**Hand-over after the visit: tracked firefighting robot**

The customer equips town brigades and refinery fire teams. They want a radio-driven tracked robot that drags its own hoses where a crew can't go, and throws water or foam from a remotely aimed monitor. Volume is 100 a year.

- **Water:** 40 L/s with 8 bar at the nozzle, fed at 11 bar; waterway rated for 16 bar. Jet and fog. Aim 45° to each side and from level to 75° up, by hand too if power fails. Recoil must not push the robot back on wet concrete (friction 0.4).
- **Hoses:** two, on Machino 65 male push-in couplings (68.7 mm nose, 64 mm neck). Each pulls 600 N when dragged and must swing 20° any way.
- **Travel:** 0.9 m/s with both hoses, a 25° ramp without them, a 150 mm kerb, 100 mm clear under the hull, one hour's driving per charge.
- **Size:** through an opening 1.05 m wide; 1.6 m long and 1.1 m high at most, flexible aerials apart; under 300 kg.
- **Deck:** carries 800 N of kit.
- **Surroundings:** IP65, −20 to +45 °C, radiated heat from the fire. The driver sees only by video.
- **Rescue:** can be craned out, or dragged out dead on a rope. An emergency stop must halt every drive.
- **Cost:** €25,000 to make.

The maker is an ordinary special-vehicle firm with machining, sheet metal, welding, painting and assembly. Suppliers nearby offer forging, moulding, casting of all kinds, extrusion, printing, gear cutting, heat treatment, grinding and circuit boards, and the usual catalogues supply drives and hydraulics.

# The design

**1. Recoil comes first.** At 8 bar the water leaves at √(2 × 800,000/1000) = 40 m/s, so 40 kg/s pushes back with 1.6 kN. Holding that level at a friction of 0.4 takes 4 kN of weight, or 408 kg; the limit is 300. Instead of ballast, I use the jet's angle, because a raised nozzle presses the robot down. A pressure transmitter on the pipe lets the controller keep the nozzle at 40° or more at full flow, and at 42° at the ends of the pan. It goes down to level only at low pressure.

**2. Monitor on the nose, hoses at the tail, camera between.** A monitor amidships would push the camera forward into its jet, or back over the hoses. The main pipe's axis runs 77 mm above the deck, through arches in the camera's pedestal. Inside the hull it would take the electronics' room and put 16 bar joints beside them.

**3. A jet that doesn't twist the monitor.** A plain side elbow would hang the nozzle at least 161 mm off the pan axis (94 swivel + 67 elbow): 258 N m, against a 120 N m peak drive. A loop carries the water out and back, so the jet passes 16 mm from the pan axis (26 N m) and through the tilt axis.
- Both swivels are alike: stainless 420 with two rows of 24 balls in hardened, ground races. At 16 bar the 76 mm seal puts π × 38² × 1.6 = 7.3 kN on them.
- A 2.7 N m gearmotor drives a single-start worm on a 56-tooth wheel. At about 40% efficiency that gives 60 N m. The 4.8° lead locks itself, so no brake is needed, and a handwheel on each worm is the override.
- The wheel is case-hardened 16MnCr5. Its flanks touch the worm nearly at a point, at an estimated 1,630 MPa, which bronze would not bear.

**4. Jet and fog from one nozzle.** A fixed baffle spreads the water through a 5.7 mm gap. A sleeve slides 30 mm forward to gather it into a jet, or back for fog. A self-locking 500 N actuator moves it; the force it needs is still to be measured.

**5. Getting over the kerb.** The idler's axle stands 212 mm up at the front, above a 150 mm kerb; a track turning round the front wheel would have its axle at only 98 mm. Each side has two sprung bogies, a sprung front wheel and a sprung rear arm. The idler sits on a recoil spring, because the rear arm's swing needs about 17 mm of track.

**6. Driving the sprocket.** Its axle is 98 mm up and the hull floor 120, so a motor in line would hang below the floor. The motor stays inside, and a chain in the rear arm goes down to the sprocket. The arm pivots about the reducer's output shaft, so the chain keeps its length.
- At 300 kg and a rolling resistance of 0.1, the hoses need 1.49 kN and the ramp 1.51 kN. On the 87 mm track radius that is 66 N m a side. The motor gives 3.2 × 25 = 80 N m, less losses: 75 rated, 190 peak. The reducer takes 210.
- Two motors with brakes, each 180 mm long, would fill the 360 mm between the drive housings before any reducer. Right-angle reducers turn them lengthwise.
- Peak chain pull is 190/0.0305 = 6.2 kN. Duplex 08B leaves a factor of 5 on its breaking load; a single strand would leave under 3.
- Two 6206 bearings and a bronze bush beside the chain carry the shaft. The bush sees about 7 MPa at rated pull and 18 at peak.

**7. Hoses that may trail.** A rigid coupling would bend the inlet in every turn. Each inlet has a double ball joint that swings 27° about two crossed axes, and a check valve, so one hose can be lost or changed.

**8. A dry hull.** It is a welded box: S235 floor and rim, S355 sides. Three 6 mm decks lie on silicone foam, squeezed from 3 to 2 mm. The nose deck carries the monitor, so the 27 kg battery goes in from below, and four screws hold it without the hatch.

**9. Cables and supply.** The monitor pans only 100°, so slack loops serve it instead of slip rings. Its leads and the mast's plug into sealed deck sockets from outside. The stop button opens the contactor and cuts the monitor's motors and the pan-tilt camera; the track brakes close, while sprinkler, lamps and the front camera stay live.

**10. Heat.** A sprinkler above the monitor throws a cone of water over the robot, through its own valve.

**11. What €25,000 and 100 a year allow.** No dies. Bent waterway pieces are sand-cast A356, each with one core for its passage; wheels are turned from billet; the hull is laser-cut plate. Tracks, motors, reducers, dampers, battery, valves and the pan-tilt camera are bought.

**Making**
- Laser and brake: hull, decks, skirts, arm plates. Edges that hands meet are broken.
- Turning: wheels, pins, shafts, couplings, nozzle. The drive housing's bearing seat is bored after its axle tube is welded in.
- Milling from plate: suspension arms, outer arms, gear cases. Paired bearing seats are bored in one set-up.
- Sand casting: five waterway pieces, with flanges and weld ends milled. Riser and loop are welded on a backing ring in a jig that holds their axes square.
- Hardening and grinding: swivel races and the worm wheel's bore.
- Sintered PA12: the two carrying grips.

**Assembly and service**
1. Weld and paint the hull; fit drive housings, shafts, reducers and motors.
2. Fit arms, dampers and inner wheels; slide the tracks on slack; fit outer wheels, tension, then skirts and chain cases.
3. Fit tray, board and harness; plug in and close the decks.
4. Bolt on base elbow, Y-piece and inlets; build the monitor and pressure-test it.
5. Lower the pedestal over the pipe; fit camera and lamps.
6. Raise the battery on a jack, drive its screws, close the hatch.

Chain wear is taken up by turning the eccentric bearing carriers. Setting the track means taking the skirt off, which I accept for a plain jack bolt.

**Check against the brief**
- Flow and pressure: to be tested, as are jet, fog and foam. Water runs at 13 m/s in the 62 mm swivels, and only 3 bar may be lost. The 16 bar rating needs a pressure test.
- Aim: 50° each side and 0 to 85° met; the encoders limit both, with no stops, so without power a handwheel can turn either too far and strain its leads. Both swivels need end stops, which aren't drawn yet. Level at full flow: **missed**, by decision 1; ask the customer whether 8 × 0.4 × 2,450/1,600 = 4.9 bar straight ahead, and less to the sides, will do there. Recoil without power: **missed**. A hand can lower the full jet, or pan it aside at 40°, until the robot slides. A plate beside the pan's handwheel says to raise a lower jet to 42° first, but without power nothing shows that angle, so the tilt swivel needs a mark for it. The tilt also needs a stop that, without power, lets it below 42° only at low pressure. How the water is to work that stop has still to be worked out.
- Recoil at 0.4: to be tested. Straight ahead under power, 35° would need 1311/(2450 + 918) = 0.39 at 250 kg, too near the limit for an estimated weight; 40° needs 1226/(2450 + 1028) = 0.35, and would still hold at 208 kg. 42° at the ends of the pan is to be tested. The model below has no end stops on the swivels, no mark or 42° stop on the tilt and no tread with more grip yet; all of these, and the customer's answers, must be settled before its release.
- Hose swing: met, 27° about each axis. Couplings: met, drawn with a 68.7 mm nose and a 64 mm neck. Hose pull: drive torque met, 65 N m needed of 75; grip **missed** on wet concrete, where 0.4 × 2,450 N holds 980 N of the 1,200 needed. Find and test a tread that gives 1,200/2,450 = 0.49, or ask the customer whether one hose at a time will do.
- Speed: met where the tracks grip, 120 rpm at rated load gives 1.09 m/s.
- Ramp: drive torque met; grip **missed** on wet concrete, since 25° needs a friction of 0.47, more than wet concrete gives, and to be tested elsewhere. The tread must give that as well, even if one hose at a time will do. Kerb: to be tested.
- Clearance: met standing, 112 mm under the battery hatch. With 300 kg on the four bogies alone, 736 N each, their dampers (80 N/mm, 880 N of preload) shut by (736 × 72/38 − 880)/80 = 6.4 of 14 mm, which leaves about 105 mm. A bump that shuts them fully leaves 99 mm or less for a moment; ask the customer whether 100 mm must hold then too, which would take a shorter damper stroke.
- One hour: 2.88 kWh/2.3 kW = 1.25 h; to be tested.
- Width 910 mm over the chain-case bolts, length about 1.4 m with the nozzle level, height 940 mm: met.
- Mass: estimated at 250 kg, perhaps 270; to be weighed.
- Deck: strength met. 800 N at mid-span of a 234 mm square strip gives 33 MPa, and three times that beside a hole, 100 MPa, is still under the 235 at which S235 yields. Room: open. The pedestal leaves 120 mm on each side, partly taken by the aerials, stop button and isolator, so ask the customer how large the kit is, then place it and its lashing points.
- IP65 and radiated heat: to be tested.
- Temperature: to be tested, above all the board's motor bridges in a lasting stall.
- Video: provided. Hand override: to be tested, since the handwheels also turn the gearmotors.
- Emergency stop: met for tracks, monitor, nozzle and camera. The camera's two small motors would stay live with its picture, so its supply runs through the stop button too; the front camera keeps the driver's view. The button sits on the deck, where a distant driver can't press it: how the radio is to open the same circuits, also when its signal is lost, must be worked out before release.
- Rescue: to be tested. Two nose eyes and a tail lug lift it under a beam. The brakes have no release, so dragging takes up to 2 × 4 × 25/0.087 = 2.3 kN.
- Cost: not costed. Prices of the bought units, castings and materials, and hours for making and assembly, must be added up against the €25,000 before release.

design.py (build123d, millimetres) builds the pieces and their assembly, and ends with product, the parts list, where each made piece names the folder of its shop programs. Its other words: bodies: what moves as one, the first standing still; joins: how the copies of a body hold; joints: a tree, each at 0 in the pose drawn; stops: copies that meet at the end of a range; loops: pins that close a linkage; couples: gears, screws, belts and cables; springs: their two ends; cables: drawn only; order: each copy with the way it comes from, and how far; show: about six seconds of the product at work; carries: the load of its use; yearly: how many are made in a year; spec: the ratings, loads, sizes and flows of such a product; drives: what moves each axis; tools: tool points with their payload. Part 1 of 5:

FILE: design.py
"""Tracked firefighting robot: +x is its right, +y its front."""
import math
from collections import defaultdict, namedtuple
from contextlib import contextmanager
from functools import cache

from build123d import *


# Hull
DECK_Z, DECK_W, DECK_T = 355, 490, 6
SEAM_Y = 142  # the level deck ends here, fore and aft
TAIL_L, TAIL_SLOPE = 220, 20
NOSE_L, NOSE_SLOPE = 315, 10
DECK_SCREW_X, DECK_SCREW_MID, DECK_SCREW_FRONT, DECK_SCREW_EDGE = 231, 88, 122, 13
HULL_W, HULL_Z = 484, 120
SIDE_T, FLOOR_T, RIM_T = 6, 4, 6
GASKET_T, GASKET_GAP = 3, 2  # foam, squeezed as far as the spacers round the screws let it
TAIL_LEAN, NOSE_LEAN, TAIL_INSET, NOSE_INSET = 15, 10, 2, 16
RIM_BEND, FLOOR_BEND, RIM_BAR = 9, 6, 25
HATCH_W = 438
WALL_Y, WALL_T = (-130, 195), 3  # an inner wall makes each side a box where the pivots pass through it
RAIL_X, RAIL_Y, RAIL_W, RAIL_T = 204, (-124, 391), 24, 10
STAND_W, STAND_Y, STAND_Z, STAND_T, STAND_WALL = 210, (218, 428), 376, 10, 5
STAND_SLIT = (140, 5)  # lets water run through under the stand
SOCKET_X, SOCKET_DOWN = 122, 34
TOW_EYE, TOW_R, TOW_HOLE, TOW_T, TOW_FOOT = (-380, 238), 25, 22, 10, (8, 128)  # a lug on the tail for a shackle: to tow by, and to lift by with both eyes and a beam; its foot runs so far down the tail
ANTENNA_AT, EYE_AT, SPOT_AT = (187, -82), (134, 224), (174, 264)  # the last two along the nose deck
STOP_AT, ISOLATOR_AT = (-180, 92), (-180, 22)
MAST_SOCKETS = [(-84, -22), (84, -22), (92, 15), (84, 52), (-84, 52), (-96, 27)]  # under the pedestal
NOSE_SOCKETS = [(-140, 45 + 34 * k) for k in range(5)]

# Electrics
BATTERY, BATTERY_Y, STRAP_Y, STRAP_T = (370, 224, 160), 252, (215, 335), 4
BELLY, BELLY_T, MAT_T, MAT_GAP = (376, 230), 6, 5, 3.5  # the battery goes in from below, and a foam mat on its hatch damps it
DOCK, DOCK_Y, DOCK_SCREW_X = (76, 22, 20), 189, 25  # the socket that it is pushed into
DOCK_FLOAT, DOCK_CONTACT = 1.2, (16, 7)  # the plug has so much play a side, and bears only on two sprung contacts: their x and diameter
BATTERY_SCREW_X, BATTERY_EAR = 170, (26, 8)  # four screws draw it up against the straps, by ears at the top of channels in its sides: their width and thickness
GUIDE_GAP, GUIDE_L = 1, (80, 240)  # lands on the floor rails and the cross rails guide it in and stop its foot
WELD_NUT = (14, 6.5, 10.5)  # DIN 929 M8: across its flats, height and pilot
TRAY_Z, TRAY_W, TRAY_L, TRAY_T, TRAY_SCREW_Y = 238, 378, 216, 4, 80
BOARD, BOARD_AT, BOARD_HOLES, BOARD_LIFT = (150, 90), (0, -58), (140, 80), 10
PLUGS = {  # the keyed sockets on the board: x, y and ways
    "valve": (-61.5, 36, 2), "actuator": (-48, 36, 4), "tilt motor": (-32, 36, 3), "tilt encoder": (-18, 36, 4), "front camera": (-4.5, 36, 3), "contactor": (7, 36, 2), "spot lamp": (17, 36, 2), "pan motor": (28, 36, 2),
    "pan encoder": (40.5, 36, 4), "supply": (57, 36, 2), "camera": (-44, -37, 6), "video": (-17, -37, 4), "stop": (52, -37, 5), "signal": (9, -37, 2), "work lamp": (21, -37, 2), "radio": (34, -37, 4),
    "left driver": (-68, -6, 4), "right driver": (68, -6, 4), "pressure": (-3, -37, 2),
}
UNITS = {  # place, case, pitch of the two screws along y
    "Track driver": ([(138, -28), (-138, -28)], (84, 128, 42), 140),
    "Converter 24 V": ([(68, 48)], (42, 74, 32), 86),
    "Contactor": ([(20, 48)], (42, 62, 58), 76),
    "Main fuse": ([(0, -238)], (28, 66, 26), 80),  # under the tail deck, which comes off with the waterway in place; the rest stand on the tray
    "Control radio": ([(140, 78)], (70, 28, 18), 40),
    "Video transmitter": ([(-126, 78)], (56, 28, 18), 40),
}

# Running gear. Places are (y, z); u is measured outward from the middle of a track.
TRACK_X, TRACK_W, TRACK_T, TREAD_H, CORD = 342, 150, 16, 6, 5
GROOVE_W, TONGUE_W, TONGUE_L = 20, 36, 13
HORN_U, HORN_H, BAR_H, LUG_L = (8, 21), 16, 8, (20, 11)  # a drive bar needs 22 mm of slack to leave the sprocket, more than the idler can give
SPROCKET_R, SPROCKET_TEETH, SPROCKET_T, SPROCKET_PCD = 82, 9, 12, 48
SPROCKET = (-357, SPROCKET_R + TRACK_T)
FRONT_R, IDLER_R, ROLLER_R = 82, 56, 45
FRONT_WHEEL, IDLER, ROLLER = (268, FRONT_R + TRACK_T), (360, 212), (-17, 266)
ROAD_R, ROAD_PITCH, ROAD_U, WHEEL_U = 45, 94, 56, 68
SKIRT_U, SKIRT_T = 60, 6
ARM_W, EYE_R, PIVOT_D, PIN_D, BUSH_FLANGE = 32, 27, 20, 30, 1.5
BOGIE_Y, BOGIE_GAP, BOGIE_Z, BOGIE_T = -76, 52, 164, 5
BOGIE_FOOT, BOGIE_EAR, BOGIE_STOP, ROCKER_RISE = (72, -67), (29, 38), (27, -25), 36  # the first three from a bogie pivot, the last from the road wheels' axles up to the rocker's pivot
BOGIE_WAIST = (34, 17)  # the hub is turned down to this diameter over this width, 4 clear of the damper's coil above it
STOP_PIN, STOP_HOLE, ROCKER_PIN, ROCKER_HOLE, ROCKER_STOP = 14, 23, 6, 14, 28  # pins that travel in holes
PIVOT_BOSS_D, ROOT_D, PIVOT_SEAT, PIVOT_COLLAR = 32, 28, 40, 6
FRONT_PIVOT, FRONT_DAMPER_DIP = (165, 160), 16  # midway between the track's runs, so that the arm's swing needs no more track
CRANK_PIVOT, CRANK_EAR, CRANK_W, CRANK_FORK = (306, 146), (72, 56), 45, 23  # the idler gives way by 20 mm of track, and the rear arm takes 17; the ear by radius and angle
LEVER_PIVOT, JACK_PIN, LEVER_FOOT, LEVER_NOSE = (70, 238), (32, 190), 20, (35, -2)  # track tensioner
LEVER_RANGE, JACK_L, JACK_FLAT, BUTTON = (-5, 24), 60, 12, (16, 5, 8)  # it takes up 20 mm of track; the button's head, height and shank
DAMPER_L, DAMPER_EYE, DAMPER_SEAT, DAMPER_PIN, PIN_COLLAR_D = 110, 22, 17, 12, 22
STRUTS = {"Damper": (DAMPER_L, 14, 34, 6), "Recoil": (156, 20, 40, 7)}  # coil-overs: length between the eyes, stroke, spring and its wire
PIN_COLLARS = {"Damper pin": 6, "Long damper pin": 10}
REAR_EAR, REAR_DAMPER_DIP, STUD_SPIGOT = (26, 42), 7, 20  # the first from the drive shaft
REAR_TRAVEL, ARM_STOP_R, ARM_STOP_D, ARM_STOP_FOOT = 15, 97, 20, 40  # a pin on the hull, in a slot of the inner arm, ends the rear arm's swing both ways
REAR_SAG = 1.5  # the rear damper is so far in when its arm hangs on that pin, and never reaches its own ends

# Track drive: ISO 08B-2 duplex chain of 44 pitches on two 15-tooth sprockets
CHAIN_PITCH, CHAIN_LINKS, CHAIN_TEETH, CHAIN_U = 12.7, 44, 15, 88
ARM_L, ARM_SLOPE, ARM_R = CHAIN_PITCH * (CHAIN_LINKS - CHAIN_TEETH) / 2, 25.5, 44
INNER_ARM_U, INNER_ARM_T, OUTER_ARM_U, OUTER_ARM_T, CARRIER_OPENING = -74, 12, 58, 12, 40
COVER_H, COVER_WALL, COVER_EDGE, COVER_SCREWS, TIE_AT, CAP_PCD = 39, 3, 3, (75, 120), 48, 68
TIE_RISE = 8  # the tie stands above the arm's centre line, clear of the rear road wheel at the top of its travel
ARM_BUSH_FIT = 0.04  # an arm's bush is so much larger than its seat, and is bored as much oversize, since it closes as it is pressed in
CARRIER_FLANGE, CARRIER_T = 82, 7
CARRIER_D, ECCENTRIC, CARRIER_STEPS = 56, 2, 12  # both bearings of the sprocket axle sit off centre in carriers; turned hole by hole, these take up 1.4% of chain wear
HOUSING_X, HOUSING_D, HOUSING_FLANGE, HOUSING_PCD, GEARBOX_PCD = 180, 90, 114, 102, 76
TUBE_D, TUBE_X, SHAFT_D, SHAFT_END_U, KEY, KEY_DEPTH = 40, 244, 25, 105, (8, 7), 4
TUBE_COLLAR = (50, 8)  # the axle tube stands on this against the housing, with a 6 mm fillet weld all round
DOWEL_D, DOWEL_SEAT = 6, 10  # two dowels take the reducer's torque into the housing, and two more into the hull

# Inlet and main pipe
PIPE_Z, FORK_Y, FORK_ANGLE, MAIN_D, NECK_D, PIPE_WALL = 432, -248, 36, 110, 90, 7
BRANCH_D, BRANCH_BORE, BRANCH_L, COLLAR_AT, COLLAR_L, COLLAR_D = 78, 57, 146, 120, 32, 92
BRANCH_END, NIPPLE_SEAT = 112, (66, 12)  # the Y-piece is too wide for the lathe, so each branch ends in a threaded nipple, welded on and dressed flush
COLLAR_THREAD, COLLAR_THREAD_L = 76, 16  # M76 x 2
CROWN = (-14, 27, 51)  # the flat on the fork: y, radius and height
RIB_X, RIB_T, RIB_Y, RIB_Z = 44, 14, (-6, 80), 62
FORK_ROWS = [(0, 70, 0, 55), (1, 36, 5, 54), (7, 0, 18, 50), (25, -36, 32, 44), (47, -65, 36, 41)]  # x, y, turn and radius of a branch
JOINT_D, JOINT_PCD, JOINT_T, JOINT_GASKET, GASKET_SQUEEZE, FOOT_T = 136, 116, 12, 1.5, 0.25, 4
BALL_R, BALL_GAP, BALL_COLLAR, YOKE_L, YOKE_R, YOKE_RIM, EAR_R = 37, 36, (40, 4), 64, 49.5, -4, 14
BALL_RELIEF = 1.5  # radius of the relief at the root of the ball's stop collar
HOSE_THREAD, STUB_L, BARREL_D, BARREL_L, SPIGOT_L, SPIGOT_NOSE = 64, 14, 80, 50, 54, 68.7  # Machino 65 male coupling
TRUNNION_D, TRUNNION_BUSH, TRUNNION_DEPTH = 10, (12, 8), 9  # the pivot bolts run in bushes in the ball
CLAMP_ANGLES = {1: (-15, 0), -1: (180, 0)}
INLET_POSE = {1: (0, 12, -3), -1: (-43, 17, -9)}  # roll of each ball joint and its two swings

# Monitor
PAN_Y, PAN_Z, TILT_Y, TILT_Z, TILT_X, TOP_Z = 310, 499, 455, 497, 145, 688
ELEVATION, ELEVATION_RANGE, PAN_RANGE, WORM_SLOPE = 52, (0, 85), 50, 23
WATERWAY_D, WATERWAY_BORE, FLANGE_D, FLANGE_T, MOUTH_D, MOUTH_L = 82, 68, 128, 12, 74, 10
BASE_FOOT_D, BASE_PCD, POT_D, DRAIN_Z, SPOT_FACE = 176, 150, 100, 446, 16
BASE_FOOT_W = 148  # across two flats for the vise
BLEND_R = 2.5
SEAL_LEAD = 2  # length of the 30 degree lead-in that an O-ring passes
BACKING, WELD_LAND, WELD_BEVEL = (71, 12), 1, 30  # ring inside the butt weld of riser and loop, and the V
PRINT_L = 40  # the cores stand out of the castings by so much
RISER_R, WELD_X, LOOP_R, OUTLET_R, OUTLET_L = 78, 110, (110, 58), 53, 95
GRIP_AT, LUG_X, LUG_T, LUG_R, GRIP_L, GRIP_D = (PAN_Y, 754), (28, 154), 14, 17, 106, 34
BOSS_X, BOSS_Z, BOSS_D = 86, 756, 36  # a hexagon, across its flats
BEAD_D, BEAD_H = 8, 1.5  # along the loop's parting line
HANDWHEEL_D, HANDWHEEL_OUT, STEADY_OUT, STEADY_T = 124, 296, 256, 5

# Swivel with worm drive, the same for pan and tilt; z runs with the water from its inlet face
BODY_H, CASE_H, CASE_FLOOR, SWIVEL_H, SLEEVE_D, WATER_D = 42, 42, 6, 94, 80, 62
RACES, RACE_BALLS, BALL_D = ((21, 120), (33.5, 180)), 24, 10  # height and angle of the loading hole
RACE_R, RACE_OFFSET = 5.3, 0.2  # each race is a pointed arch, hardened and ground, that the balls touch at 45 degrees
RACE_PLAY = (0.15, 0.03)  # beside the races, a side, in the body and on the sleeve
LAND_D, LAND_Z = 76, (3, 13)  # the water seal runs in a narrower bore, so that it passes the races untouched
WEEP_D, WEEP_Z = 3, 14  # what gets past the water seal runs out here, in sight
CASE_SEAL_Z = 41.6  # a second O-ring, beyond the races, shuts the gear case off
BODY_PCD, WHEEL_PCD, POCKET_D, CASE_D, CASE_L = 104, 96, 120, 134, 124
WORM_MODULE, WHEEL_TEETH, WHEEL_W, WORM_D, WORM_L, WORM_END = 2, 56, 18, 24, 44, 116
SPUR_MODULE, SPUR_TEETH, SPUR_W, SPUR_L, SPUR_AT = 1.25, 40, 8, 16, 69.5
BOX, BOX_FLOOR, BOX_SCREWS, LID_T = (116, 66, 26), 6, (103, 53), 4
WORM_BACKLASH, SPUR_BACKLASH, SHAFT_FLAT, CASE_PILOT = 0.3, 0.12, 3, 88.1
WORM_CLIP, WORM_SHIM = (33.7, 1.3, 3.2), 0.5  # a DIN 472 circlip takes the worm's thrust at the encoder's end: its groove, width and depth in the bore
END_SCREWS, MOTOR_PCD, CAN_PCD, CAN_D, CAN_L = 30, 32, 49, 56, 164
CAN_FLAT, CAN_STEP = (24, 2.4), (38, 134)  # the gland seals on a milled flat, so long and deep, where the bore is narrower

# Nozzle; z runs along the jet from the outlet flange
NOZZLE_L, NOZZLE_D, NOZZLE_FLANGE, NOZZLE_PCD = 178, 76, 110, 98
SPIDER_T = 9  # faced on both sides, since it lies between the elbow's seat and the barrel with 0.1 of play
SHAPER_AT, SHAPER_L, HEAD_AT, HEAD_D, SHAPER_TRAVEL, FOG_TEETH = 104, 104, 168, 120, 30, 24
FOG_GAP = (6, 4)  # wide and deep
BAFFLE_D, FOG_ANGLE, JET_GAP = 64, 60, 5.7  # the water leaves as a cone, through a gap equal to a 37 mm opening
ACTUATOR_OUT, LUG_PLATE_T = 72, 6
RECOIL = 1600  # N, at 40 L/s and 8 bar
GAUGE_Y, GAUGE_BOSS, GAUGE_H = 70, (30, 8), 62  # the pressure transmitter stands on the pipe inside the pedestal

# Pedestal and camera; the camera's z is measured from the top of the cap
MAST_Y, MAST_D, MAST_WALL, MAST_H, ARCH_W = 14, 250, 10, 200, 122
CAP_D, CAP_H, CAP_BEVEL, CAP_WALL = 256, 78, (26, 16), 10
CAP_RELIEF_AT, CAP_RELIEF_SLOPE = 87, 55  # a facet on the cap's front leaves a finger's 25 mm to the tilt handwheel all through the pan
MAST_FEET, MAST_SCREW_Z, MAST_FOOT, SIGNAL_Z = (50, 130, 230, 310), 13, (36, 20, 24), 129
LAMP_STUD_Z, LAMP_OUT, LAMP_UP, LAMP_DIP = 30, 52, 20, 14
PLATE_T, CAMERA_FLANGE, CAMERA_FLANGE_PCD, MOUNT_H, MOUNT_PCD, RING_D, BASE_SCREW_PCD = 4, 170, 150, 18, 126, 138, 96
DOME_D, CAMERA_BASE_H, HEAD_Z, HEAD_W, CHEEK_T, CHEEK_DOWN = 115, 33, 170, 62, 5, 54
CHEEK_SCREWS = [(0, 34), (-28, 0), (28, 0), (-28, -42), (28, -42)]

PITCH = {3: 0.5, 4: 0.7, 5: 0.8, 6: 1, 8: 1.25, 10: 1.5, 12: 1.75, 16: 1.5, 22: 1.5}  # 16 and 22 are fine threads
CLEARANCE = {3: 3.4, 4: 4.5, 5: 5.5, 6: 6.6, 8: 9, 10: 11}
BEARINGS = {"6004": (20, 42, 12), "6005": (25, 47, 12), "6206": (30, 62, 16), "6201": (12, 32, 10), "3005": (25, 47, 16)}
BEARING_FIT, SEAT_FIT, LEAD_IN = 0.015, 0.03, 0.8  # interference of an m5 shaft and of a P7 bore in aluminium; chamfer of a seat
X, Y, Z = Vector(1, 0, 0), Vector(0, 1, 0), Vector(0, 0, 1)
BASE = (Align.CENTER, Align.CENTER, Align.MIN)


def sin(a):
    return math.sin(math.radians(a))


def cos(a):
    return math.cos(math.radians(a))


def tan(a):
    return math.tan(math.radians(a))


def polar(r, a, about=(0, 0)):
    return (about[0] + r * cos(a), about[1] + r * sin(a))


def ring_of(pcd, count, start=0):
    return [polar(pcd / 2, start + 360 * k / count) for k in range(count)]


def grid(dx, dy):
    return [(i * dx / 2, j * dy / 2) for i in (-1, 1) for j in (-1, 1)]


def less(p, q):
    return (p[0] - q[0], p[1] - q[1])


def heading(p, q):
    return math.degrees(math.atan2(q[1] - p[1], q[0] - p[0]))


def swung(p, about, angle):
    return polar(math.dist(about, p), heading(about, p) + angle, about)


def frame(at, z=Z, x=None):
    return Plane(at, x_dir=x, z_dir=z).location


# Sizes that follow from those above
DRIVE = polar(ARM_L, ARM_SLOPE, SPROCKET)
HULL_U = HULL_W / 2 - TRACK_X
STACK = ARM_W / 2 + BUSH_FLANGE
BOGIE_PIVOTS = [(BOGIE_Y + way * BOGIE_GAP / 2, BOGIE_Z) for way in (-1, 1)]
PIVOTS = [*BOGIE_PIVOTS, FRONT_PIVOT, LEVER_PIVOT]
WALL_U = HATCH_W / 2 - TRACK_X
FRONT_ANCHOR = (LEVER_PIVOT[0] + LEVER_NOSE[0], LEVER_PIVOT[1] + LEVER_NOSE[1])
FRONT_EAR = polar(DAMPER_L, -FRONT_DAMPER_DIP, FRONT_ANCHOR)
CRANK_L, CRANK_SLOPE = math.dist(CRANK_PIVOT, IDLER), heading(CRANK_PIVOT, IDLER)
RECOIL_EYE = polar(CRANK_EAR[0], CRANK_SLOPE + CRANK_EAR[1], CRANK_PIVOT)
RECOIL_ANCHOR = polar(STRUTS["Recoil"][0], 186, RECOIL_EYE)
REAR_EYE = (DRIVE[0] + REAR_EAR[0], DRIVE[1] + REAR_EAR[1])
REAR_ANCHOR = polar(DAMPER_L - REAR_SAG, -REAR_DAMPER_DIP, REAR_EYE)
ARM_STOP = polar(ARM_STOP_R, 180 + ARM_SLOPE - REAR_TRAVEL / 2, DRIVE)
MIDDLE = Pos(0, 0, DECK_Z)
TAIL = Pos(0, -SEAM_Y, DECK_Z) * Rot(TAIL_SLOPE, 0, 0)
NOSE = Pos(0, SEAM_Y, DECK_Z) * Rot(-NOSE_SLOPE, 0, 0)
FLOOR_Z = HULL_Z + FLOOR_T
HELIX = math.degrees(math.asin(WORM_MODULE / WORM_D))
WORM_LEAD = math.pi * WORM_MODULE / cos(HELIX)
WORM_Y = -(WHEEL_TEETH * WORM_MODULE / cos(HELIX) + WORM_D) / 2
MOTOR_GAP = SPUR_MODULE * SPUR_TEETH
GEAR_Z = BODY_H + CASE_H / 2
PAN_UNIT = Pos(0, PAN_Y, PAN_Z)
TILT_UNIT = frame((TILT_X, TILT_Y, TILT_Z), -X, (0, cos(WORM_SLOPE), -sin(WORM_SLOPE)))
RISER = Pos(0, PAN_Y, PAN_Z + SWIVEL_H)
LOOP_H = math.hypot(TILT_Y - PAN_Y, TOP_Z - TILT_Z)
LOOP = Pos(0, TILT_Y, TILT_Z) * Rot(math.degrees(math.atan2(TOP_Z - TILT_Z, PAN_Y - TILT_Y)), 0, 0)
JET = Vector(0, cos(ELEVATION), sin(ELEVATION))
OUTLET = frame((TILT_X - SWIVEL_H, TILT_Y, TILT_Z), -X, JET)
OUTLET_H = FLANGE_T + 2 + OUTLET_R
NOZZLE = frame(Vector(TILT_X - SWIVEL_H - OUTLET_H, TILT_Y, TILT_Z) + JET * OUTLET_L, JET, JET.cross(X))
FORK = Pos(0, FORK_Y, PIPE_Z)
JOINT_GAP = FOOT_T / 2 + JOINT_GASKET - GASKET_SQUEEZE
MAST = Pos(0, MAST_Y, DECK_Z)
CAMERA = MAST * Pos(0, 0, MAST_H + CAP_H)
RING_Z = PLATE_T + MOUNT_H
CAMERA_TOP = RING_Z + PLATE_T + CAMERA_BASE_H


# Sketch and hole helpers
def path(points, close=True):
    """Edges through (x, y). A third number chamfers that corner, or rounds it if negative; ("arc", x, y) is the middle of an arc."""
    spots = [Vector(*p[1:]) if p[0] == "arc" else Vector(*p[:2]) for p in points]
    run = []
    for k, (p, here) in enumerate(zip(points, spots)):
        if p[0] == "arc" or len(p) == 2:
            run.append((here, p[0] == "arc"))
            continue
        back, ahead = (spots[k - 1] - here).normalized(), (spots[(k + 1) % len(spots)] - here).normalized()
        half = back.get_angle(ahead) / 2
        leg = p[2] if p[2] > 0 else -p[2] / tan(half)
        middle = [(here - (back + ahead).normalized() * p[2] * (1 / sin(half) - 1), True)] if p[2] < 0 else []
        run += [(here + back * leg, False), *middle, (here + ahead * leg, False)]
    run += run[:close]
    edges = []
    for k, (here, on_arc) in enumerate(run[:-1]):
        if on_arc:
            edges.append(Edge.make_three_point_arc(run[k - 1][0], here, run[k + 1][0]))
        elif not run[k + 1][1] and (run[k + 1][0] - here).length > 1e-6:
            edges.append(Edge.make_line(here, run[k + 1][0]))
    return Wire(edges)


def outline(points):
    face = Face(path(points))
    return face if face.normal_at().Z > 0 else -face


def wrap(circles):
    """The points of a taut band round circles (x, y, r), taken anticlockwise; a negative radius bends it inward."""
    normals = [math.degrees(math.atan2(b[1] - a[1], b[0] - a[0]) - math.acos((a[2] - b[2]) / math.dist(a[:2], b[:2]))) for a, b in zip(circles, circles[1:] + circles[:1])]
    points = []
    for (x, y, r), start, end in zip(circles, normals[-1:] + normals, normals):
        turn = (end - start) % 360 if r > 0 else -((start - end) % 360)
        points += [polar(r, start, (x, y)), ("arc", *polar(r, start + turn / 2, (x, y))), polar(r, end, (x, y))]
    return points


def band(*circles):
    return outline(wrap(list(circles)))


def disc(d, at=(0, 0)):
    return Face(Wire.make_circle(d / 2, Plane.XY.shift_origin((*at, 0))))


def slab(w, h, r, at=(0, 0)):
    return outline([(at[0] + i * w / 2, at[1] + j * h / 2, -r) for i, j in ((-1, -1), (1, -1), (1, 1), (-1, 1))])


def pierced(face, *cuts):
    return face.cut(*cuts).face()


def strip(points, t, r):
    """Section of a folded sheet: it lies to the left of the points, with inside bend radius r."""
    spots = [Vector(*p) for p in points]
    lefts = [Z.cross(b - a).normalized() for a, b in zip(spots, spots[1:])]
    near, far = [points[0]], [tuple(spots[0] + lefts[0] * t)[:2]]
    for p, a, b in zip(spots[1:], lefts, lefts[1:]):
        q, outside = p + (a + b) * (t / (1 + a.dot(b))), a.cross(b).Z > 0
        near.append((p.X, p.Y, -r - t * outside))
        far.append((q.X, q.Y, -r - t * (not outside)))
    return outline([*near, points[-1], tuple(spots[-1] + lefts[-1] * t)[:2], *far[::-1]])


def turn(points, at=Location(), mode=Mode.ADD):
    """Revolves a half section (r, z) about the z axis of at."""
    revolve(at * (Plane.XZ * outline(points)), Axis.Z.located(at), mode=mode)


def pad(face, z0, z1, at=Location(), mode=Mode.ADD):
    extrude(at * Pos(0, 0, z0) * face, z1 - z0, dir=Plane(at).z_dir, mode=mode)


def pocket(face, z0, z1, at=Location()):
    pad(face, z0, z1, at, Mode.SUBTRACT)


def bored(d, depth, at):
    """A bore with a lead-in, down the z axis of at."""
    turn([(0, 0), (d / 2 + LEAD_IN, 0), (d / 2, -LEAD_IN), (d / 2, -depth), (0, -depth)], at, Mode.SUBTRACT)


def sleeve(bore, d, z0, z1, edge=0.5):
    return [(bore / 2, z0, edge), (d / 2, z0, edge), (d / 2, z1, edge), (bore / 2, z1, edge)]


def groove(r, floor, z0, z1):
    return [(r, z0), (floor, z0), (floor, z1), (r, z1)]


def gear_outline(module, teeth, backlash, helix=0):
    """Involute teeth of 20 degrees, the first on +x."""
    pitch = module * teeth / 2 / cos(helix)
    angle = math.atan(tan(20) / cos(helix))
    base, root, tip = pitch * math.cos(angle), pitch - 1.25 * module, pitch + module

    def half(r):
        a = math.acos(min(base / r, 1))
        return math.degrees(math.pi / 2 / teeth - backlash / 2 / pitch + math.tan(angle) - angle - math.tan(a) + a)

    low = root + 0.4 * module
    middle, heel = (low + tip) / 2, half(low) + math.degrees(0.4 * module / root)
    flank = [(root, heel), (root + 0.11 * module, half(low) + (heel - half(low)) * 0.35), (low, half(low)), (middle, half(middle)), (tip, half(tip))]
    tooth = [(r, -a, k % 2) for k, (r, a) in enumerate(flank)] + [(r, a, k % 2) for k, (r, a) in enumerate(flank[::-1])]
    return outline([("arc",) * on_arc + polar(r, a + 360 * k / teeth) for k in range(teeth) for r, a, on_arc in tooth])


Drilling = namedtuple("Drilling", "at along d depth kind sink through")
HOLES = defaultdict(list)  # the drilled, reamed and tapped holes of each piece


def holes(kind, size, spots, z, depth, at=Location(), through=True):
    """Holes that start at height z of the frame at, and run down its z axis. kind: tap, clear, sink, ream or plain."""
    d = CLEARANCE[size] if kind in ("clear", "sink") else size
    return [Drilling((at * Pos(*p, z)).position, -Plane(at).z_dir, d, depth, kind, 2.24 * size * (kind == "sink"), through) for p in spots]


def blind(size, spots, z, depth, at=Location()):
    return holes("tap", size, spots, z, depth, at, through=False)


def drill(listed):
    cutters = []
    for h in listed:
        r = h.d / 2
        core = r - PITCH[h.d] / 2 if h.kind == "tap" else r
        deep = h.depth + (2 * PITCH[h.d] if h.kind == "tap" else 0)
        mouth = [(h.sink / 2, -1), (h.sink / 2, 0), (r, h.sink / 2 - r)] if h.sink else [(r, -1)]
        end = [(r, h.depth + 1), (0, h.depth + 1)] if h.through else [(r, h.depth), (core, h.depth), (core, deep), (0, deep + core / tan(59))]
        cutters.append(Solid.revolve(Plane.XZ * outline([(0, -1), *mouth, *end]), 360, Axis.Z).moved(frame(h.at, h.along)))
    add(cutters, mode=Mode.SUBTRACT)


def radial(angle, z=0):
    """A frame on the z axis that looks outward."""
    return frame((0, 0, z), (cos(angle), sin(angle), 0), Z)


CENTRE = [(0, 0)]
UNDER = Rot(180, 0, 0)


# Hull
def deck_line(below):
    """Tail end, the two ridges and the nose end of the hull's top, so far below the deck's face."""
    tail, nose = (TAIL * Pos(0, TAIL_INSET - TAIL_L, -below)).position, (NOSE * Pos(0, NOSE_L - NOSE_INSET, -below)).position
    return [(tail.Y, tail.Z), (below * tan(TAIL_SLOPE / 2) - SEAM_Y, DECK_Z - below), (SEAM_Y - below * tan(NOSE_SLOPE / 2), DECK_Z - below), (nose.Y, nose.Z)]


HULL_TOP = deck_line(DECK_T + GASKET_GAP + RIM_T)
HULL_BOTTOM = [(HULL_TOP[0][0] + (HULL_TOP[0][1] - HULL_Z) * tan(TAIL_LEAN), HULL_Z), (HULL_TOP[3][0] - (HULL_TOP[3][1] - HULL_Z) * tan(NOSE_LEAN), HULL_Z)]
SOCKET = frame((SOCKET_X, *polar(SOCKET_DOWN, TAIL_LEAN - 90, HULL_TOP[0])), (0, -cos(TAIL_LEAN), -sin(TAIL_LEAN)), X)
SIDE_VIEW = Plane.YZ.location
DECKS = {  # frame, ends of the plate and ends of its hatch along y
    "Tail": (TAIL, (-TAIL_L, -2.5), (RIM_BAR - TAIL_L, -RIM_BAR)),
    "Middle": (MIDDLE, (-SEAM_Y, SEAM_Y), (RIM_BAR - SEAM_Y, SEAM_Y - RIM_BAR)),
    "Nose": (NOSE, (1.5, NOSE_L), (RIM_BAR, NOSE_L - NOSE_INSET - RIM_BAR + 2)),
}


def deck_screws(deck):
    y0, y1 = DECKS[deck][2]
    ends = (y0 - RIM_BAR + DECK_SCREW_EDGE, y1 + RIM_BAR - DECK_SCREW_EDGE)
    half = [(DECK_SCREW_X, y) for y in (*ends, sum(ends) / 2)] + [(DECK_SCREW_MID, ends[0]), (DECK_SCREW_FRONT if deck == "Nose" else DECK_SCREW_MID, ends[1])]
    return [(s * x, y) for s in (-1, 1) for x, y in half]


def hatch(deck):
    y0, y1 = DECKS[deck][2]
    return slab(HATCH_W, y1 - y0, 10, (0, (y0 + y1) / 2))


CROSS_RAIL_Y = [BATTERY_Y + way * (BELLY[1] + RAIL_W) / 2 for way in (-1, 1)]
CROSS_SCREW_X, RAIL_SCREW_Y = (-RAIL_X / 3, RAIL_X / 3), (*CROSS_RAIL_Y, BATTERY_Y)
BELLY_SCREWS = [(s * RAIL_X, y) for s in (-1, 1) for y in RAIL_SCREW_Y] + [(x, y) for x in CROSS_SCREW_X for y in CROSS_RAIL_Y]
BELLY_Z = HULL_Z - GASKET_GAP - BELLY_T
BATTERY_Z = BELLY_Z + BELLY_T + MAT_GAP
BATTERY_TOP = BATTERY_Z + BATTERY[2]


def belly_opening():
    return slab(*BELLY, 6, (0, BATTERY_Y))


def belly_outline():
    return slab(2 * RAIL_X + RAIL_W, BELLY[1] + 2 * RAIL_W, 8, (0, BATTERY_Y))


HOLES["Hull floor"] = holes("tap", 22, CENTRE, 0, FLOOR_T, SOCKET)


@cache
def make_hull_floor():
    with BuildPart() as floor:
        tail_top = polar(0.4, TAIL_LEAN - 90, HULL_TOP[0])  # root gap of the weld
        pad(strip([tail_top, *HULL_BOTTOM, HULL_TOP[3]], FLOOR_T, FLOOR_BEND), SIDE_T - HULL_W / 2, HULL_W / 2 - SIDE_T, SIDE_VIEW)
        pocket(belly_opening(), HULL_Z, FLOOR_Z)
        for at in BELLY_SCREWS:
            pocket(disc(CLEARANCE[8], at), HULL_Z, FLOOR_Z)
        drill(HOLES["Hull floor"])
    return floor.part


@cache
def make_tail_lug():
    top, toe = (polar(down, TAIL_LEAN - 90, HULL_TOP[0]) for down in TOW_FOOT)
    with BuildPart() as lug:
        pad(band((*top, 4), (*TOW_EYE, TOW_R), (*toe, 8)), 0, TOW_T)
        pocket(outline([HULL_TOP[0], HULL_BOTTOM[0], (0, HULL_Z), (0, DECK_Z)]), 0, TOW_T)
        with Locations(TOW_EYE):
            Hole(TOW_HOLE / 2)
    return lug.part


HOUSING_SCREWS, HOUSING_DOWELS = ring_of(HOUSING_PCD, 6), ring_of(HOUSING_PCD, 2, 90)
HOLES["Hull side"] = holes("tap", 6, HOUSING_SCREWS, SIDE_T, SIDE_T, Pos(*DRIVE)) + holes("ream", DOWEL_D, HOUSING_DOWELS, SIDE_T, SIDE_T, Pos(*DRIVE))


@cache
def make_hull_side():
    with BuildPart() as side:
        a, b, c, d = HULL_TOP
        pad(outline([a, *[(*p, -FLOOR_BEND - FLOOR_T) for p in HULL_BOTTOM], d, (*c, -RIM_BEND), (*b, -RIM_BEND)]), 0, SIDE_T)
        with Locations(DRIVE):
            Hole(HOUSING_D / 2 + 0.2)
        with Locations(*PIVOTS, JACK_PIN):
            Hole(ROOT_D / 2 + 0.15)
        with Locations(REAR_ANCHOR, ARM_STOP):
            Hole(STUD_SPIGOT / 2)
        drill(HOLES["Hull side"])
    return side.part


@cache
def make_inner_wall():
    (y0, y1), ridge = WALL_Y, HULL_TOP[2]
    with BuildPart() as wall:
        pad(outline([(y0, FLOOR_Z), (y1, FLOOR_Z), (y1, ridge[1] - (y1 - ridge[0]) * tan(NOSE_SLOPE)), (*ridge, -RIM_BEND), (y0, ridge[1])]), 0, WALL_T)
        with Locations(*PIVOTS, JACK_PIN):
            Hole(ROOT_D / 2 + 0.15)
        pocket(slab(110, 90, 20, (-45, 265)), 0, WALL_T)
    return wall.part


HOLES["Hull rim"] = [h for deck in DECKS for h in holes("tap", 6, deck_screws(deck), -DECK_T - GASKET_GAP, RIM_T, DECKS[deck][0])]


@cache
def make_hull_rim():
    with BuildPart() as rim:
        pad(strip(HULL_TOP, RIM_T, RIM_BEND), -HULL_W / 2, HULL_W / 2, SIDE_VIEW)
        for deck, (place, *_) in DECKS.items():
            pocket(hatch(deck), -20, 0, place)
        drill(HOLES["Hull rim"])
    return rim.part


HOLES["Floor rail"] = holes("tap", 6, [(0, y) for y in (-TRAY_SCREW_Y, TRAY_SCREW_Y, *STRAP_Y, *RAIL_SCREW_Y)], RAIL_T, RAIL_T)
HOLES["Cross rail"] = holes("tap", 6, [(x, 0) for x in CROSS_SCREW_X], RAIL_T, RAIL_T)
HOLES["Battery hatch"] = holes("sink", 6, [(x, -y) for x, y in BELLY_SCREWS], 0, BELLY_T, UNDER)


def guide_land(reach, length):
    """It stands out from the side of a rail, to so far from the rail's middle along +y."""
    edge, run = RAIL_W / 2, length / 2 + reach - RAIL_W / 2
    return outline([(-run, 0), (run, 0), (run, edge), (length / 2, reach), (-length / 2, reach), (-run, edge)])


@cache
def make_floor_rail():
    with BuildPart() as rail:
        pad(slab(RAIL_W, RAIL_Y[1] - RAIL_Y[0], 2, (0, sum(RAIL_Y) / 2)), 0, RAIL_T)
        pad(guide_land(RAIL_X - BATTERY[0] / 2 - GUIDE_GAP, GUIDE_L[0]), 0, RAIL_T, Pos(0, sum(STRAP_Y) / 2) * Rot(0, 0, 90))
        drill(HOLES["Floor rail"])
    return rail.part


@cache
def make_cross_rail():
    with BuildPart() as rail:
        pad(slab(2 * RAIL_X - RAIL_W - 1, RAIL_W, 2), 0, RAIL_T)
        pad(guide_land(BATTERY_Y - CROSS_RAIL_Y[0] - BATTERY[1] / 2 - GUIDE_GAP, GUIDE_L[1]), 0, RAIL_T)
        drill(HOLES["Cross rail"])
    return rail.part


@cache
def make_battery_hatch():
    with BuildPart() as plate:
        pad(belly_outline(), 0, BELLY_T)
        drill(HOLES["Battery hatch"])
    return plate.part


@cache
def make_hatch_gasket():
    with BuildPart() as gasket:
        pad(pierced(belly_outline(), belly_opening()), 0, GASKET_T)
        with Locations(*BELLY_SCREWS):
            Hole(5.8)  # grips the spacer
    return gasket.part


def deck_gasket(deck):
    y0, y1 = DECKS[deck][2]
    with BuildPart() as gasket:
        pad(pierced(slab(HULL_W, y1 - y0 + 2 * RIM_BAR - 7, 2, (0, (y0 + y1) / 2)), hatch(deck)), 0, GASKET_T)
        with Locations(*deck_screws(deck)):
            Hole(5.8)  # grips the spacer
    return gasket.part


@cache
def make_tail_gasket():
    return deck_gasket("Tail")


@cache
def make_middle_gasket():
    return deck_gasket("Middle")


@cache
def make_nose_gasket():
    return deck_gasket("Nose")


ANTENNAS = [(s * ANTENNA_AT[0], ANTENNA_AT[1]) for s in (1, -1)]
EYES = [(s * EYE_AT[0], EYE_AT[1]) for s in (1, -1)]
PIPE_FOOT_SCREWS = [(s * 45, MAST_Y - 32) for s in (-1, 1)]
MAST_FOOT_R = math.sqrt((MAST_D / 2 - MAST_WALL) ** 2 - (MAST_FOOT[1] / 2) ** 2) - 0.1
MAST_FOOT_SCREW = MAST_FOOT[0] - 8
for name in DECKS:
    HOLES[f"{name} deck"] = holes("sink", 6, deck_screws(name), 0, DECK_T)
HOLES["Middle deck"] += holes("tap", 16, ANTENNAS + MAST_SOCKETS, 0, DECK_T) + holes("tap", 22, [STOP_AT, ISOLATOR_AT], 0, DECK_T)
HOLES["Middle deck"] += holes("tap", 6, PIPE_FOOT_SCREWS + [polar(MAST_FOOT_R - MAST_FOOT_SCREW, a, (0, MAST_Y)) for a in MAST_FEET], 0, DECK_T)
HOLES["Nose deck"] += holes("tap", 16, NOSE_SOCKETS + [SPOT_AT], 0, DECK_T) + holes("plain", 10.5, EYES, 0, DECK_T)


def deck_plate(deck):
    y0, y1 = DECKS[deck][1]
    with BuildPart() as plate:
        pad(slab(DECK_W, y1 - y0, 3, (0, (y0 + y1) / 2)), -DECK_T, 0)
        drill(HOLES[f"{deck} deck"])
    return plate.part


@cache
def make_tail_deck():
    return deck_plate("Tail")


@cache
def make_middle_deck():
    return deck_plate("Middle")


@cache
def make_nose_deck():
    return deck_plate("Nose")


BASE_SCREWS = ring_of(BASE_PCD, 4, 45)
FRONT_CAMERA_AT = (66, 402)
STAND_UNDER = STAND_Z - STAND_T
HOLES["Stand top"] = holes("tap", 8, BASE_SCREWS, STAND_T, STAND_T, Pos(0, PAN_Y)) + holes("tap", 6, [FRONT_CAMERA_AT], STAND_T, STAND_T)


def nose_z(y):
    return DECK_Z - (y - SEAM_Y) * tan(NOSE_SLOPE)


@cache
def make_stand_top():
    with BuildPart() as plate:
        pad(slab(STAND_W, STAND_Y[1] - STAND_Y[0], 1, (0, sum(STAND_Y) / 2)), 0, STAND_T)
        drill(HOLES["Stand top"])
    return plate.part


@cache
def make_stand_side():
    y0, y1 = STAND_Y
    with BuildPart() as plate:
        pad(outline([(y0, nose_z(y0)), (y1, nose_z(y1)), (y1, STAND_UNDER), (y0, STAND_UNDER)]), 0, STAND_WALL)
    return plate.part


def stand_end(y):
    high = STAND_UNDER - nose_z(y)
    with BuildPart() as plate:
        Box(STAND_W - 2 * STAND_WALL, high, STAND_WALL, align=(Align.CENTER, Align.MAX, Align.MIN))
        pocket(slab(STAND_SLIT[0], 2 * STAND_SLIT[1], 2, (0, -high)), 0, STAND_WALL)
    return plate.part


@cache
def make_stand_back():
    return stand_end(STAND_Y[0])


@cache
def make_stand_front():
    return stand_end(STAND_Y[1] - STAND_WALL)


STRAP_H, DOCK_SCREWS = BATTERY_TOP - FLOOR_Z - RAIL_T, [(s * DOCK_SCREW_X, 0) for s in (-1, 1)]
STRAP_NUTS = [(s * BATTERY_SCREW_X, 0) for s in (-1, 1)]
BATTERY_SCREWS = [(x, y - BATTERY_Y) for x, _ in STRAP_NUTS for y in STRAP_Y]
HOLES["Battery strap"] = holes("tap", 4, DOCK_SCREWS, STRAP_H + STRAP_T, STRAP_T) + holes("clear", 6, [(-RAIL_X, 0), (RAIL_X, 0)], STRAP_T, STRAP_T)


@cache
def make_battery_strap():
    w, top, foot = BATTERY[0] / 2 + 3, STRAP_H, RAIL_X + RAIL_W / 2
    with BuildPart() as strap:
        pad(strip([(-foot, 0), (-w, 0), (-w, top), (w, top), (w, 0), (foot, 0)], STRAP_T, STRAP_T), -15, 15, Plane.XZ.location)
        with Locations(*STRAP_NUTS):
            Hole(WELD_NUT[2] / 2 + 0.1)
        drill(HOLES["Battery strap"])
    return strap.part


@cache
def make_battery_mat():
    with BuildPart() as mat:
        pad(pierced(slab(*BATTERY[:2], 8), slab(BATTERY[0] - 40, BATTERY[1] - 40, 8)), 0, MAT_T)
    return mat.part


def unit_screws(unit):
    spots, _, pitch = UNITS[unit]
    return [(x, y + way * pitch / 2) for x, y in spots for way in (-1, 1)]


BOARD_SCREWS = [(BOARD_AT[0] + x, BOARD_AT[1] + y) for x, y in grid(*BOARD_HOLES)]
TRAY_H = TRAY_Z - FLOOR_Z - RAIL_T
TRAY_UNITS, FUSE_PAD = [unit for unit in UNITS if unit != "Main fuse"], Pos(0, 0, FLOOR_Z)
HOLES["Tray"] = holes("tap", 4, [p for unit in TRAY_UNITS for p in unit_screws(unit)], TRAY_H, TRAY_T) + holes("tap", 3, BOARD_SCREWS, TRAY_H, TRAY_T)
HOLES["Fuse pad"] = holes("tap", 4, unit_screws("Main fuse"), RIM_T, RIM_T)


@cache
def make_fuse_pad():
    (at,), (w, *_), pitch = UNITS["Main fuse"]
    with BuildPart() as plate:
        pad(slab(w, pitch + 18, 3, at), 0, RIM_T)
        drill(HOLES["Fuse pad"])
    return plate.part


@cache
def make_tray():
    w, top, foot = TRAY_W / 2 - TRAY_T, TRAY_H - TRAY_T, RAIL_X + RAIL_W / 2
    with BuildPart() as tray:
        pad(strip([(-foot, 0), (-w, 0), (-w, top), (w, top), (w, 0), (foot, 0)], TRAY_T, TRAY_T), -TRAY_L / 2, TRAY_L / 2, Plane.XZ.location)
        with Locations(*grid(2 * RAIL_X, 2 * TRAY_SCREW_Y)):
            Hole(CLEARANCE[6] / 2)
        drill(HOLES["Tray"])
    return tray.part


@cache
def make_controller_board():
    with BuildPart() as board:
        with BuildSketch():
            Rectangle(*BOARD)
            with Locations(*grid(*BOARD_HOLES)):
                Circle(1.6, mode=Mode.SUBTRACT)
        extrude(amount=1.6)
    return board.part


# Track drive
GEARBOX_SCREWS, GEARBOX_DOWELS = ring_of(GEARBOX_PCD, 4, 45), ring_of(GEARBOX_PCD, 2)
FLANGE_X = HULL_W / 2
HOLES["Drive housing"] = holes("clear", 6, HOUSING_SCREWS, FLANGE_X + 10, 10) + holes("clear", 6, GEARBOX_SCREWS, FLANGE_X + 10, FLANGE_X + 10 - HOUSING_X)
HOLES["Drive housing"] += holes("ream", DOWEL_D - 0.02, HOUSING_DOWELS, FLANGE_X + 10, 10) + holes("ream", DOWEL_D - 0.02, GEARBOX_DOWELS, -HOUSING_X, DOWEL_SEAT + 2, UNDER, through=False)
DRIVE_BEARINGS_X, SEAL_X = (HOUSING_X + 4, HOUSING_X + 32), HOUSING_X + 50

def drive_housing_section(stock=0):
    """With so much left in the bearings' seat, which is bored after welding."""
    r, seat, nose, shoulder = HOUSING_D / 2, BEARINGS["6206"][1] / 2 - stock, TRACK_X + INNER_ARM_U - 2 - TUBE_COLLAR[1], DRIVE_BEARINGS_X[1] + 16
    return [(seat, HOUSING_X, 1 + stock), (r, HOUSING_X, 1), (r, FLANGE_X), (HOUSING_FLANGE / 2, FLANGE_X, 0.5), (HOUSING_FLANGE / 2, FLANGE_X + 10, 1), (32, FLANGE_X + 10), (32, nose, 0.5),
            (TUBE_D / 2, nose, 1), (TUBE_D / 2, TUBE_X), (17, TUBE_X), (17, SEAL_X + 7), (23.5, SEAL_X + 7), (23.5, shoulder + 1), (27, shoulder + 1), (27, shoulder), (seat, shoulder)]


@cache
def make_drive_housing():
    with BuildPart() as housing:
        turn(drive_housing_section())
        drill(HOLES["Drive housing"])
    return housing.part


@cache
def make_bearing_spacer():
    with BuildPart() as spacer:
        turn(sleeve(54, 61.9, DRIVE_BEARINGS_X[0] + 16, DRIVE_BEARINGS_X[1]))
    return spacer.part


ARM_CLIP_U = INNER_ARM_U + INNER_ARM_T + 0.5
CASE_U = OUTER_ARM_U + OUTER_ARM_T


@cache
def make_axle_tube():
    r, start, seat, (collar, wide) = TUBE_D / 2, TUBE_X - TRACK_X + 0.5, INNER_ARM_U - 2, TUBE_COLLAR
    with BuildPart() as tube:
        turn([(14, start), (r + 0.03, start, 1), (r + 0.03, seat - wide), (collar / 2, seat - wide), (collar / 2, seat, 0.5), (r - 0.03, seat),
              *groove(r - 0.03, 18.75, ARM_CLIP_U, ARM_CLIP_U + 1.85), (r - 0.03, CASE_U, 1), (16, CASE_U, 0.5), (16, CASE_U - 16), (14, CASE_U - 16)])
    return tube.part


CHAIN_KEY, GEARBOX_KEY, KEY_ANGLES = (CHAIN_U - 0.5, 32), (HOUSING_X - 25, 40), (0, 180)  # middle and length; each chain sprocket has two keys


def key_outline(length):
    return band((KEY[0] / 2 - length / 2, 0, KEY[0] / 2), (length / 2 - KEY[0] / 2, 0, KEY[0] / 2))


def keyway(z, length, angle=0):
    """DIN 6885 keyway for an 8 x 7 key in a 25 mm shaft."""
    pocket(key_outline(length), SHAFT_D / 2 - KEY_DEPTH, SHAFT_D, radial(angle, z))


def drive_shaft_section():
    r, seat, (a, b), end = SHAFT_D / 2 - 0.02, (BEARINGS["6206"][0] + BEARING_FIT) / 2, DRIVE_BEARINGS_X, TRACK_X + SHAFT_END_U
    return [(0, HOUSING_X - 50), (r, HOUSING_X - 50, 1), (r, a), (seat, a, 0.5), (seat, a + 16), (18, a + 16), (18, b), (seat, b), (seat, TUBE_X - 1, 1), (r, TUBE_X - 1), (r, end, 1), (0, end)]


@cache
def make_drive_shaft():
    with BuildPart() as shaft:
        turn(drive_shaft_section())
        keyway(*GEARBOX_KEY)
        for a in KEY_ANGLES:
            keyway(TRACK_X + CHAIN_KEY[0], CHAIN_KEY[1], a)
    return shaft.part


SEAT_L = ARM_L + ECCENTRIC
ARM_END, ARM_TIE = polar(SEAT_L, 180 + ARM_SLOPE), polar(TIE_RISE, 90 + ARM_SLOPE, polar(TIE_AT, 180 + ARM_SLOPE))
TIE_SPOTS = {s: (TIE_AT, -s * TIE_RISE) for s in (1, -1)}  # on the right and the left outer arm
CAP_SCREWS, CARRIER_HOLES = ring_of(CAP_PCD, 3, 30), ring_of(CAP_PCD, CARRIER_STEPS)
ARM_BORES = [(0, TUBE_D + 4), (SEAT_L, CARRIER_D)]  # along the arm, and diameter
ARM_BLANKS = [polar(x, 180 + ARM_SLOPE) for x in COVER_SCREWS]  # two screws blank the holes for a mud guard
HOLES["Inner arm"] = holes("tap", 12, [REAR_EAR], INNER_ARM_T, INNER_ARM_T) + holes("tap", 6, ARM_BLANKS, INNER_ARM_T, INNER_ARM_T)
HOLES["Inner arm"] += holes("tap", 5, CARRIER_HOLES, INNER_ARM_T, INNER_ARM_T, Pos(*ARM_END) * Rot(0, 0, ARM_SLOPE)) + holes("clear", 10, [ARM_TIE], INNER_ARM_T, INNER_ARM_T)


def arm_bores(t, at=Location()):
    for x, d in ARM_BORES:
        bored(d, t, at * Pos(x, 0, t))
        bored(d, t, at * Pos(x, 0) * UNDER)


def stop_slot():
    """It clears the stop by 0.5 at its sides, and meets it with its ends."""
    r, middle = ARM_STOP_D / 2 + 0.5, 180 + ARM_SLOPE
    half = REAR_TRAVEL / 2 - math.degrees(0.5 / ARM_STOP_R)
    end = lambda way: [polar(ARM_STOP_R + way * r, middle + way * half), ("arc", *polar(r, middle + way * (half + 90), polar(ARM_STOP_R, middle + way * half))), polar(ARM_STOP_R - way * r, middle + way * half)]
    return outline([*end(1), ("arc", *polar(ARM_STOP_R - r, middle)), *end(-1), ("arc", *polar(ARM_STOP_R + r, middle))])


@cache
def make_inner_arm():
    with BuildPart() as arm:
        pad(band((*ARM_END, ARM_R), (0, 0, 34), (*REAR_EAR, 13)), 0, INNER_ARM_T)
        pocket(stop_slot(), 0, INNER_ARM_T)
        arm_bores(INNER_ARM_T, Rot(0, 0, 180 + ARM_SLOPE))
        drill(HOLES["Inner arm"])
    return arm.part


HOLES["Hub cap"] = HOLES["Bearing carrier"] = holes("sink", 5, CAP_SCREWS, CARRIER_T, CARRIER_T)
CARRIER_SEAT, OFF_CENTRE, CAP_RELIEF = BEARINGS["6005"][1] - SEAT_FIT, (-ECCENTRIC, 0), 2


def carrier_section():
    r = CARRIER_D / 2 - 0.02
    return [(0, -INNER_ARM_T), (r, -INNER_ARM_T, 0.5), (r, 0), (CARRIER_FLANGE / 2, 0, 0.5), (CARRIER_FLANGE / 2, CARRIER_T, 1), (0, CARRIER_T)]


@cache
def make_hub_cap():
    with BuildPart() as cap:
        turn(carrier_section())
        bored(CARRIER_SEAT, BEARINGS["6005"][2], Pos(*OFF_CENTRE, -INNER_ARM_T) * UNDER)
        pocket(disc(CARRIER_OPENING, OFF_CENTRE), 0, CAP_RELIEF)
        drill(HOLES["Hub cap"])
    return cap.part


@cache
def make_bearing_carrier():
    with BuildPart() as carrier:
        turn(carrier_section())
        bored(CARRIER_SEAT, BEARINGS["3005"][2], Pos(*OFF_CENTRE, CARRIER_T))
        pocket(disc(CARRIER_OPENING, OFF_CENTRE), -OUTER_ARM_T, 0)
        drill(HOLES["Bearing carrier"])
    return carrier.part


def chain_case_outline(inset=0):
    return band((0, 0, ARM_R - inset), (SEAT_L, 0, ARM_R - inset))


COVER_SPOTS = [(x, 0) for x in COVER_SCREWS]
for name, spot in zip(("Outer arm", "Left outer arm"), TIE_SPOTS.values()):
    HOLES[name] = holes("sink", 10, [spot], OUTER_ARM_T, OUTER_ARM_T) + holes("tap", 6, COVER_SPOTS, OUTER_ARM_T, OUTER_ARM_T) + holes("tap", 5, CARRIER_HOLES, OUTER_ARM_T, OUTER_ARM_T, Pos(SEAT_L, 0))


@cache
def make_outer_arm():
    with BuildPart() as arm:
        pad(chain_case_outline(), 0, OUTER_ARM_T)
        arm_bores(OUTER_ARM_T)
        drill(HOLES["Outer arm"])
    return arm.part


@cache
def make_left_outer_arm():
    with BuildPart() as arm:
        add(make_outer_arm())
        mirror(about=Plane.XZ, mode=Mode.REPLACE)
    return arm.part


def chain_room():
    return pierced(chain_case_outline(COVER_WALL), *[disc(18, p) for p in COVER_SPOTS])


HOLES["Chain cover"] = holes("clear", 6, COVER_SPOTS, COVER_H, COVER_H)


@cache
def make_chain_cover():
    with BuildPart() as cover:
        pad(chain_case_outline(), 0, COVER_H)
        fillet(cover.edges().group_by(Axis.Z)[-1], COVER_EDGE)
        pocket(chain_room(), 0, COVER_H - COVER_WALL)
        drill(HOLES["Chain cover"])
    return cover.part


def end_taps(z0, z1, low=10, high=10, depth=22):
    return blind(high, CENTRE, z1, depth) + blind(low, CENTRE, -z0, depth, UNDER)


def rod(d, z0, z1, edge=1):
    return [(0, z0), (d / 2, z0, edge), (d / 2, z1, edge), (0, z1)]


HOLES["Arm tie"] = end_taps(INNER_ARM_U + INNER_ARM_T, OUTER_ARM_U)


@cache
def make_arm_tie():
    with BuildPart() as tie:
        turn(rod(PIN_D, INNER_ARM_U + INNER_ARM_T, OUTER_ARM_U))
        drill(HOLES["Arm tie"])
    return tie.part


@cache
def make_arm_bush():
    r = (TUBE_D + ARM_BUSH_FIT) / 2
    with BuildPart() as bush:
        turn([(r, -2, 0.5), (26, -2), (26, 0), (r + 2, 0), (r + 2, INNER_ARM_T, 0.5), (r, INNER_ARM_T)])
    return bush.part


SPROCKET_SCREWS = ring_of(SPROCKET_PCD, 6, 30)
HOLES["Sprocket axle"] = holes("tap", 8, SPROCKET_SCREWS, -SPROCKET_T / 2, 12)


def sprocket_axle_section():
    r, inner, outer, face = SHAFT_D / 2, INNER_ARM_U + INNER_ARM_T + 0.25, OUTER_ARM_U - CARRIER_T - 0.25, -SPROCKET_T / 2  # 0.5 of end float
    return [(0, INNER_ARM_U), (r, INNER_ARM_U, 1), (r, inner), (15, inner), (15, face - 12), (32, face - 12, 1), (32, face, 1), (16, face), (16, -face, 0.5), (15, -face), (15, outer), (r, outer),
            (r, CASE_U - 2), (r - 0.02, CASE_U), (r - 0.02, SHAFT_END_U, 1), (0, SHAFT_END_U)]


@cache
def make_sprocket_axle():
    with BuildPart() as axle:
        turn(sprocket_axle_section())
        for a in KEY_ANGLES:
            keyway(*CHAIN_KEY, a)
        drill(HOLES["Sprocket axle"])
    return axle.part


HOLES["Track sprocket"] = holes("clear", 8, SPROCKET_SCREWS, SPROCKET_T, SPROCKET_T)


@cache
def make_track_sprocket():
    step, root = 360 / SPROCKET_TEETH, SPROCKET_R - HORN_H - 2  # the track's horns pass through the gaps as it is slid on
    with BuildPart() as sprocket:
        teeth = [[(*polar(root, a - 13.5), -4), polar(SPROCKET_R, a - 9), ("arc", *polar(SPROCKET_R, a)), polar(SPROCKET_R, a + 9), (*polar(root, a + 13.5), -4)] for a in (k * step for k in range(SPROCKET_TEETH))]
        pad(outline(sum(teeth, [])), 0, SPROCKET_T)
        Hole(16.15)
        with PolarLocations(51, SPROCKET_TEETH):
            Hole(9)
        drill(HOLES["Track sprocket"])
    return sprocket.part


HOLES["Damper stud"] = blind(12, CENTRE, INNER_ARM_U + INNER_ARM_T, 21)


@cache
def make_damper_stud():
    r, end = STUD_SPIGOT / 2 - 0.15, INNER_ARM_U + INNER_ARM_T
    with BuildPart() as stud:
        turn([(0, HULL_U - SIDE_T), (r, HULL_U - SIDE_T, 1), (r, HULL_U), (24, HULL_U), (24, HULL_U + 8), (12, end - 14), (12, end, 0.5), (0, end)])
        drill(HOLES["Damper stud"])
    return stud.part


@cache
def make_arm_stop():
    r, foot, pin = STUD_SPIGOT / 2 - 0.15, ARM_STOP_FOOT / 2, ARM_STOP_D / 2
    with BuildPart() as stop:
        turn([(0, HULL_U - SIDE_T), (r, HULL_U - SIDE_T, 1), (r, HULL_U), (foot, HULL_U), (foot, HULL_U + 6), (pin, INNER_ARM_U - 4, -4), (pin, INNER_ARM_U + INNER_ARM_T + 2, 1), (0, INNER_ARM_U + INNER_ARM_T + 2)])
    return stop.part


PIN_THREAD, PIN_FLATS, PIN_CLIP = 18, 19, DAMPER_EYE + 0.2


def damper_pin_section(t):
    r, collar, clip = DAMPER_PIN / 2, PIN_COLLAR_D / 2, t + PIN_CLIP
    return [(0, -PIN_THREAD), (r, -PIN_THREAD, 1.2), (r, -2.8, 1), (4.7, -2.8), (4.7, 0), (collar, 0), (collar, t), (r - 0.02, t), *groove(r - 0.02, 5.75, clip, clip + 1.1), (r - 0.02, clip + 3.5, 0.5), (0, clip + 3.5)]


def collared_pin(name):
    with BuildPart() as pin:
        turn(damper_pin_section(PIN_COLLARS[name]))
        Box(PIN_FLATS, 30, 100, mode=Mode.INTERSECT)
    return pin.part


@cache
def make_damper_pin():
    return collared_pin("Damper pin")


@cache
def make_long_damper_pin():
    return collared_pin("Long damper pin")


# Suspension
BOSS_END_U = -STACK - PIVOT_COLLAR
JACK_FACE = radial(0) * Pos(0, 0, JACK_FLAT)
HOLES["Pivot boss"] = holes("ream", PIVOT_D, CENTRE, BOSS_END_U, PIVOT_SEAT + 2, through=False)
HOLES["Pivot pin"] = blind(8, CENTRE, SKIRT_U, 22)
HOLES["Jack pin"] = HOLES["Pivot pin"] + holes("tap", 10, CENTRE, 0, JACK_FLAT + PIN_D / 2, JACK_FACE)


def root_of(d):
    """The end that passes through the hull's side and inner wall, and its shoulder."""
    return [(0, WALL_U - 1), (ROOT_D / 2, WALL_U - 1, 1), (ROOT_D / 2, HULL_U), (d / 2, HULL_U)]


@cache
def make_pivot_boss():
    with BuildPart() as boss:
        turn([*root_of(PIVOT_BOSS_D), (PIVOT_BOSS_D / 2, BOSS_END_U, 1), (0, BOSS_END_U)])
        drill(HOLES["Pivot boss"])
    return boss.part
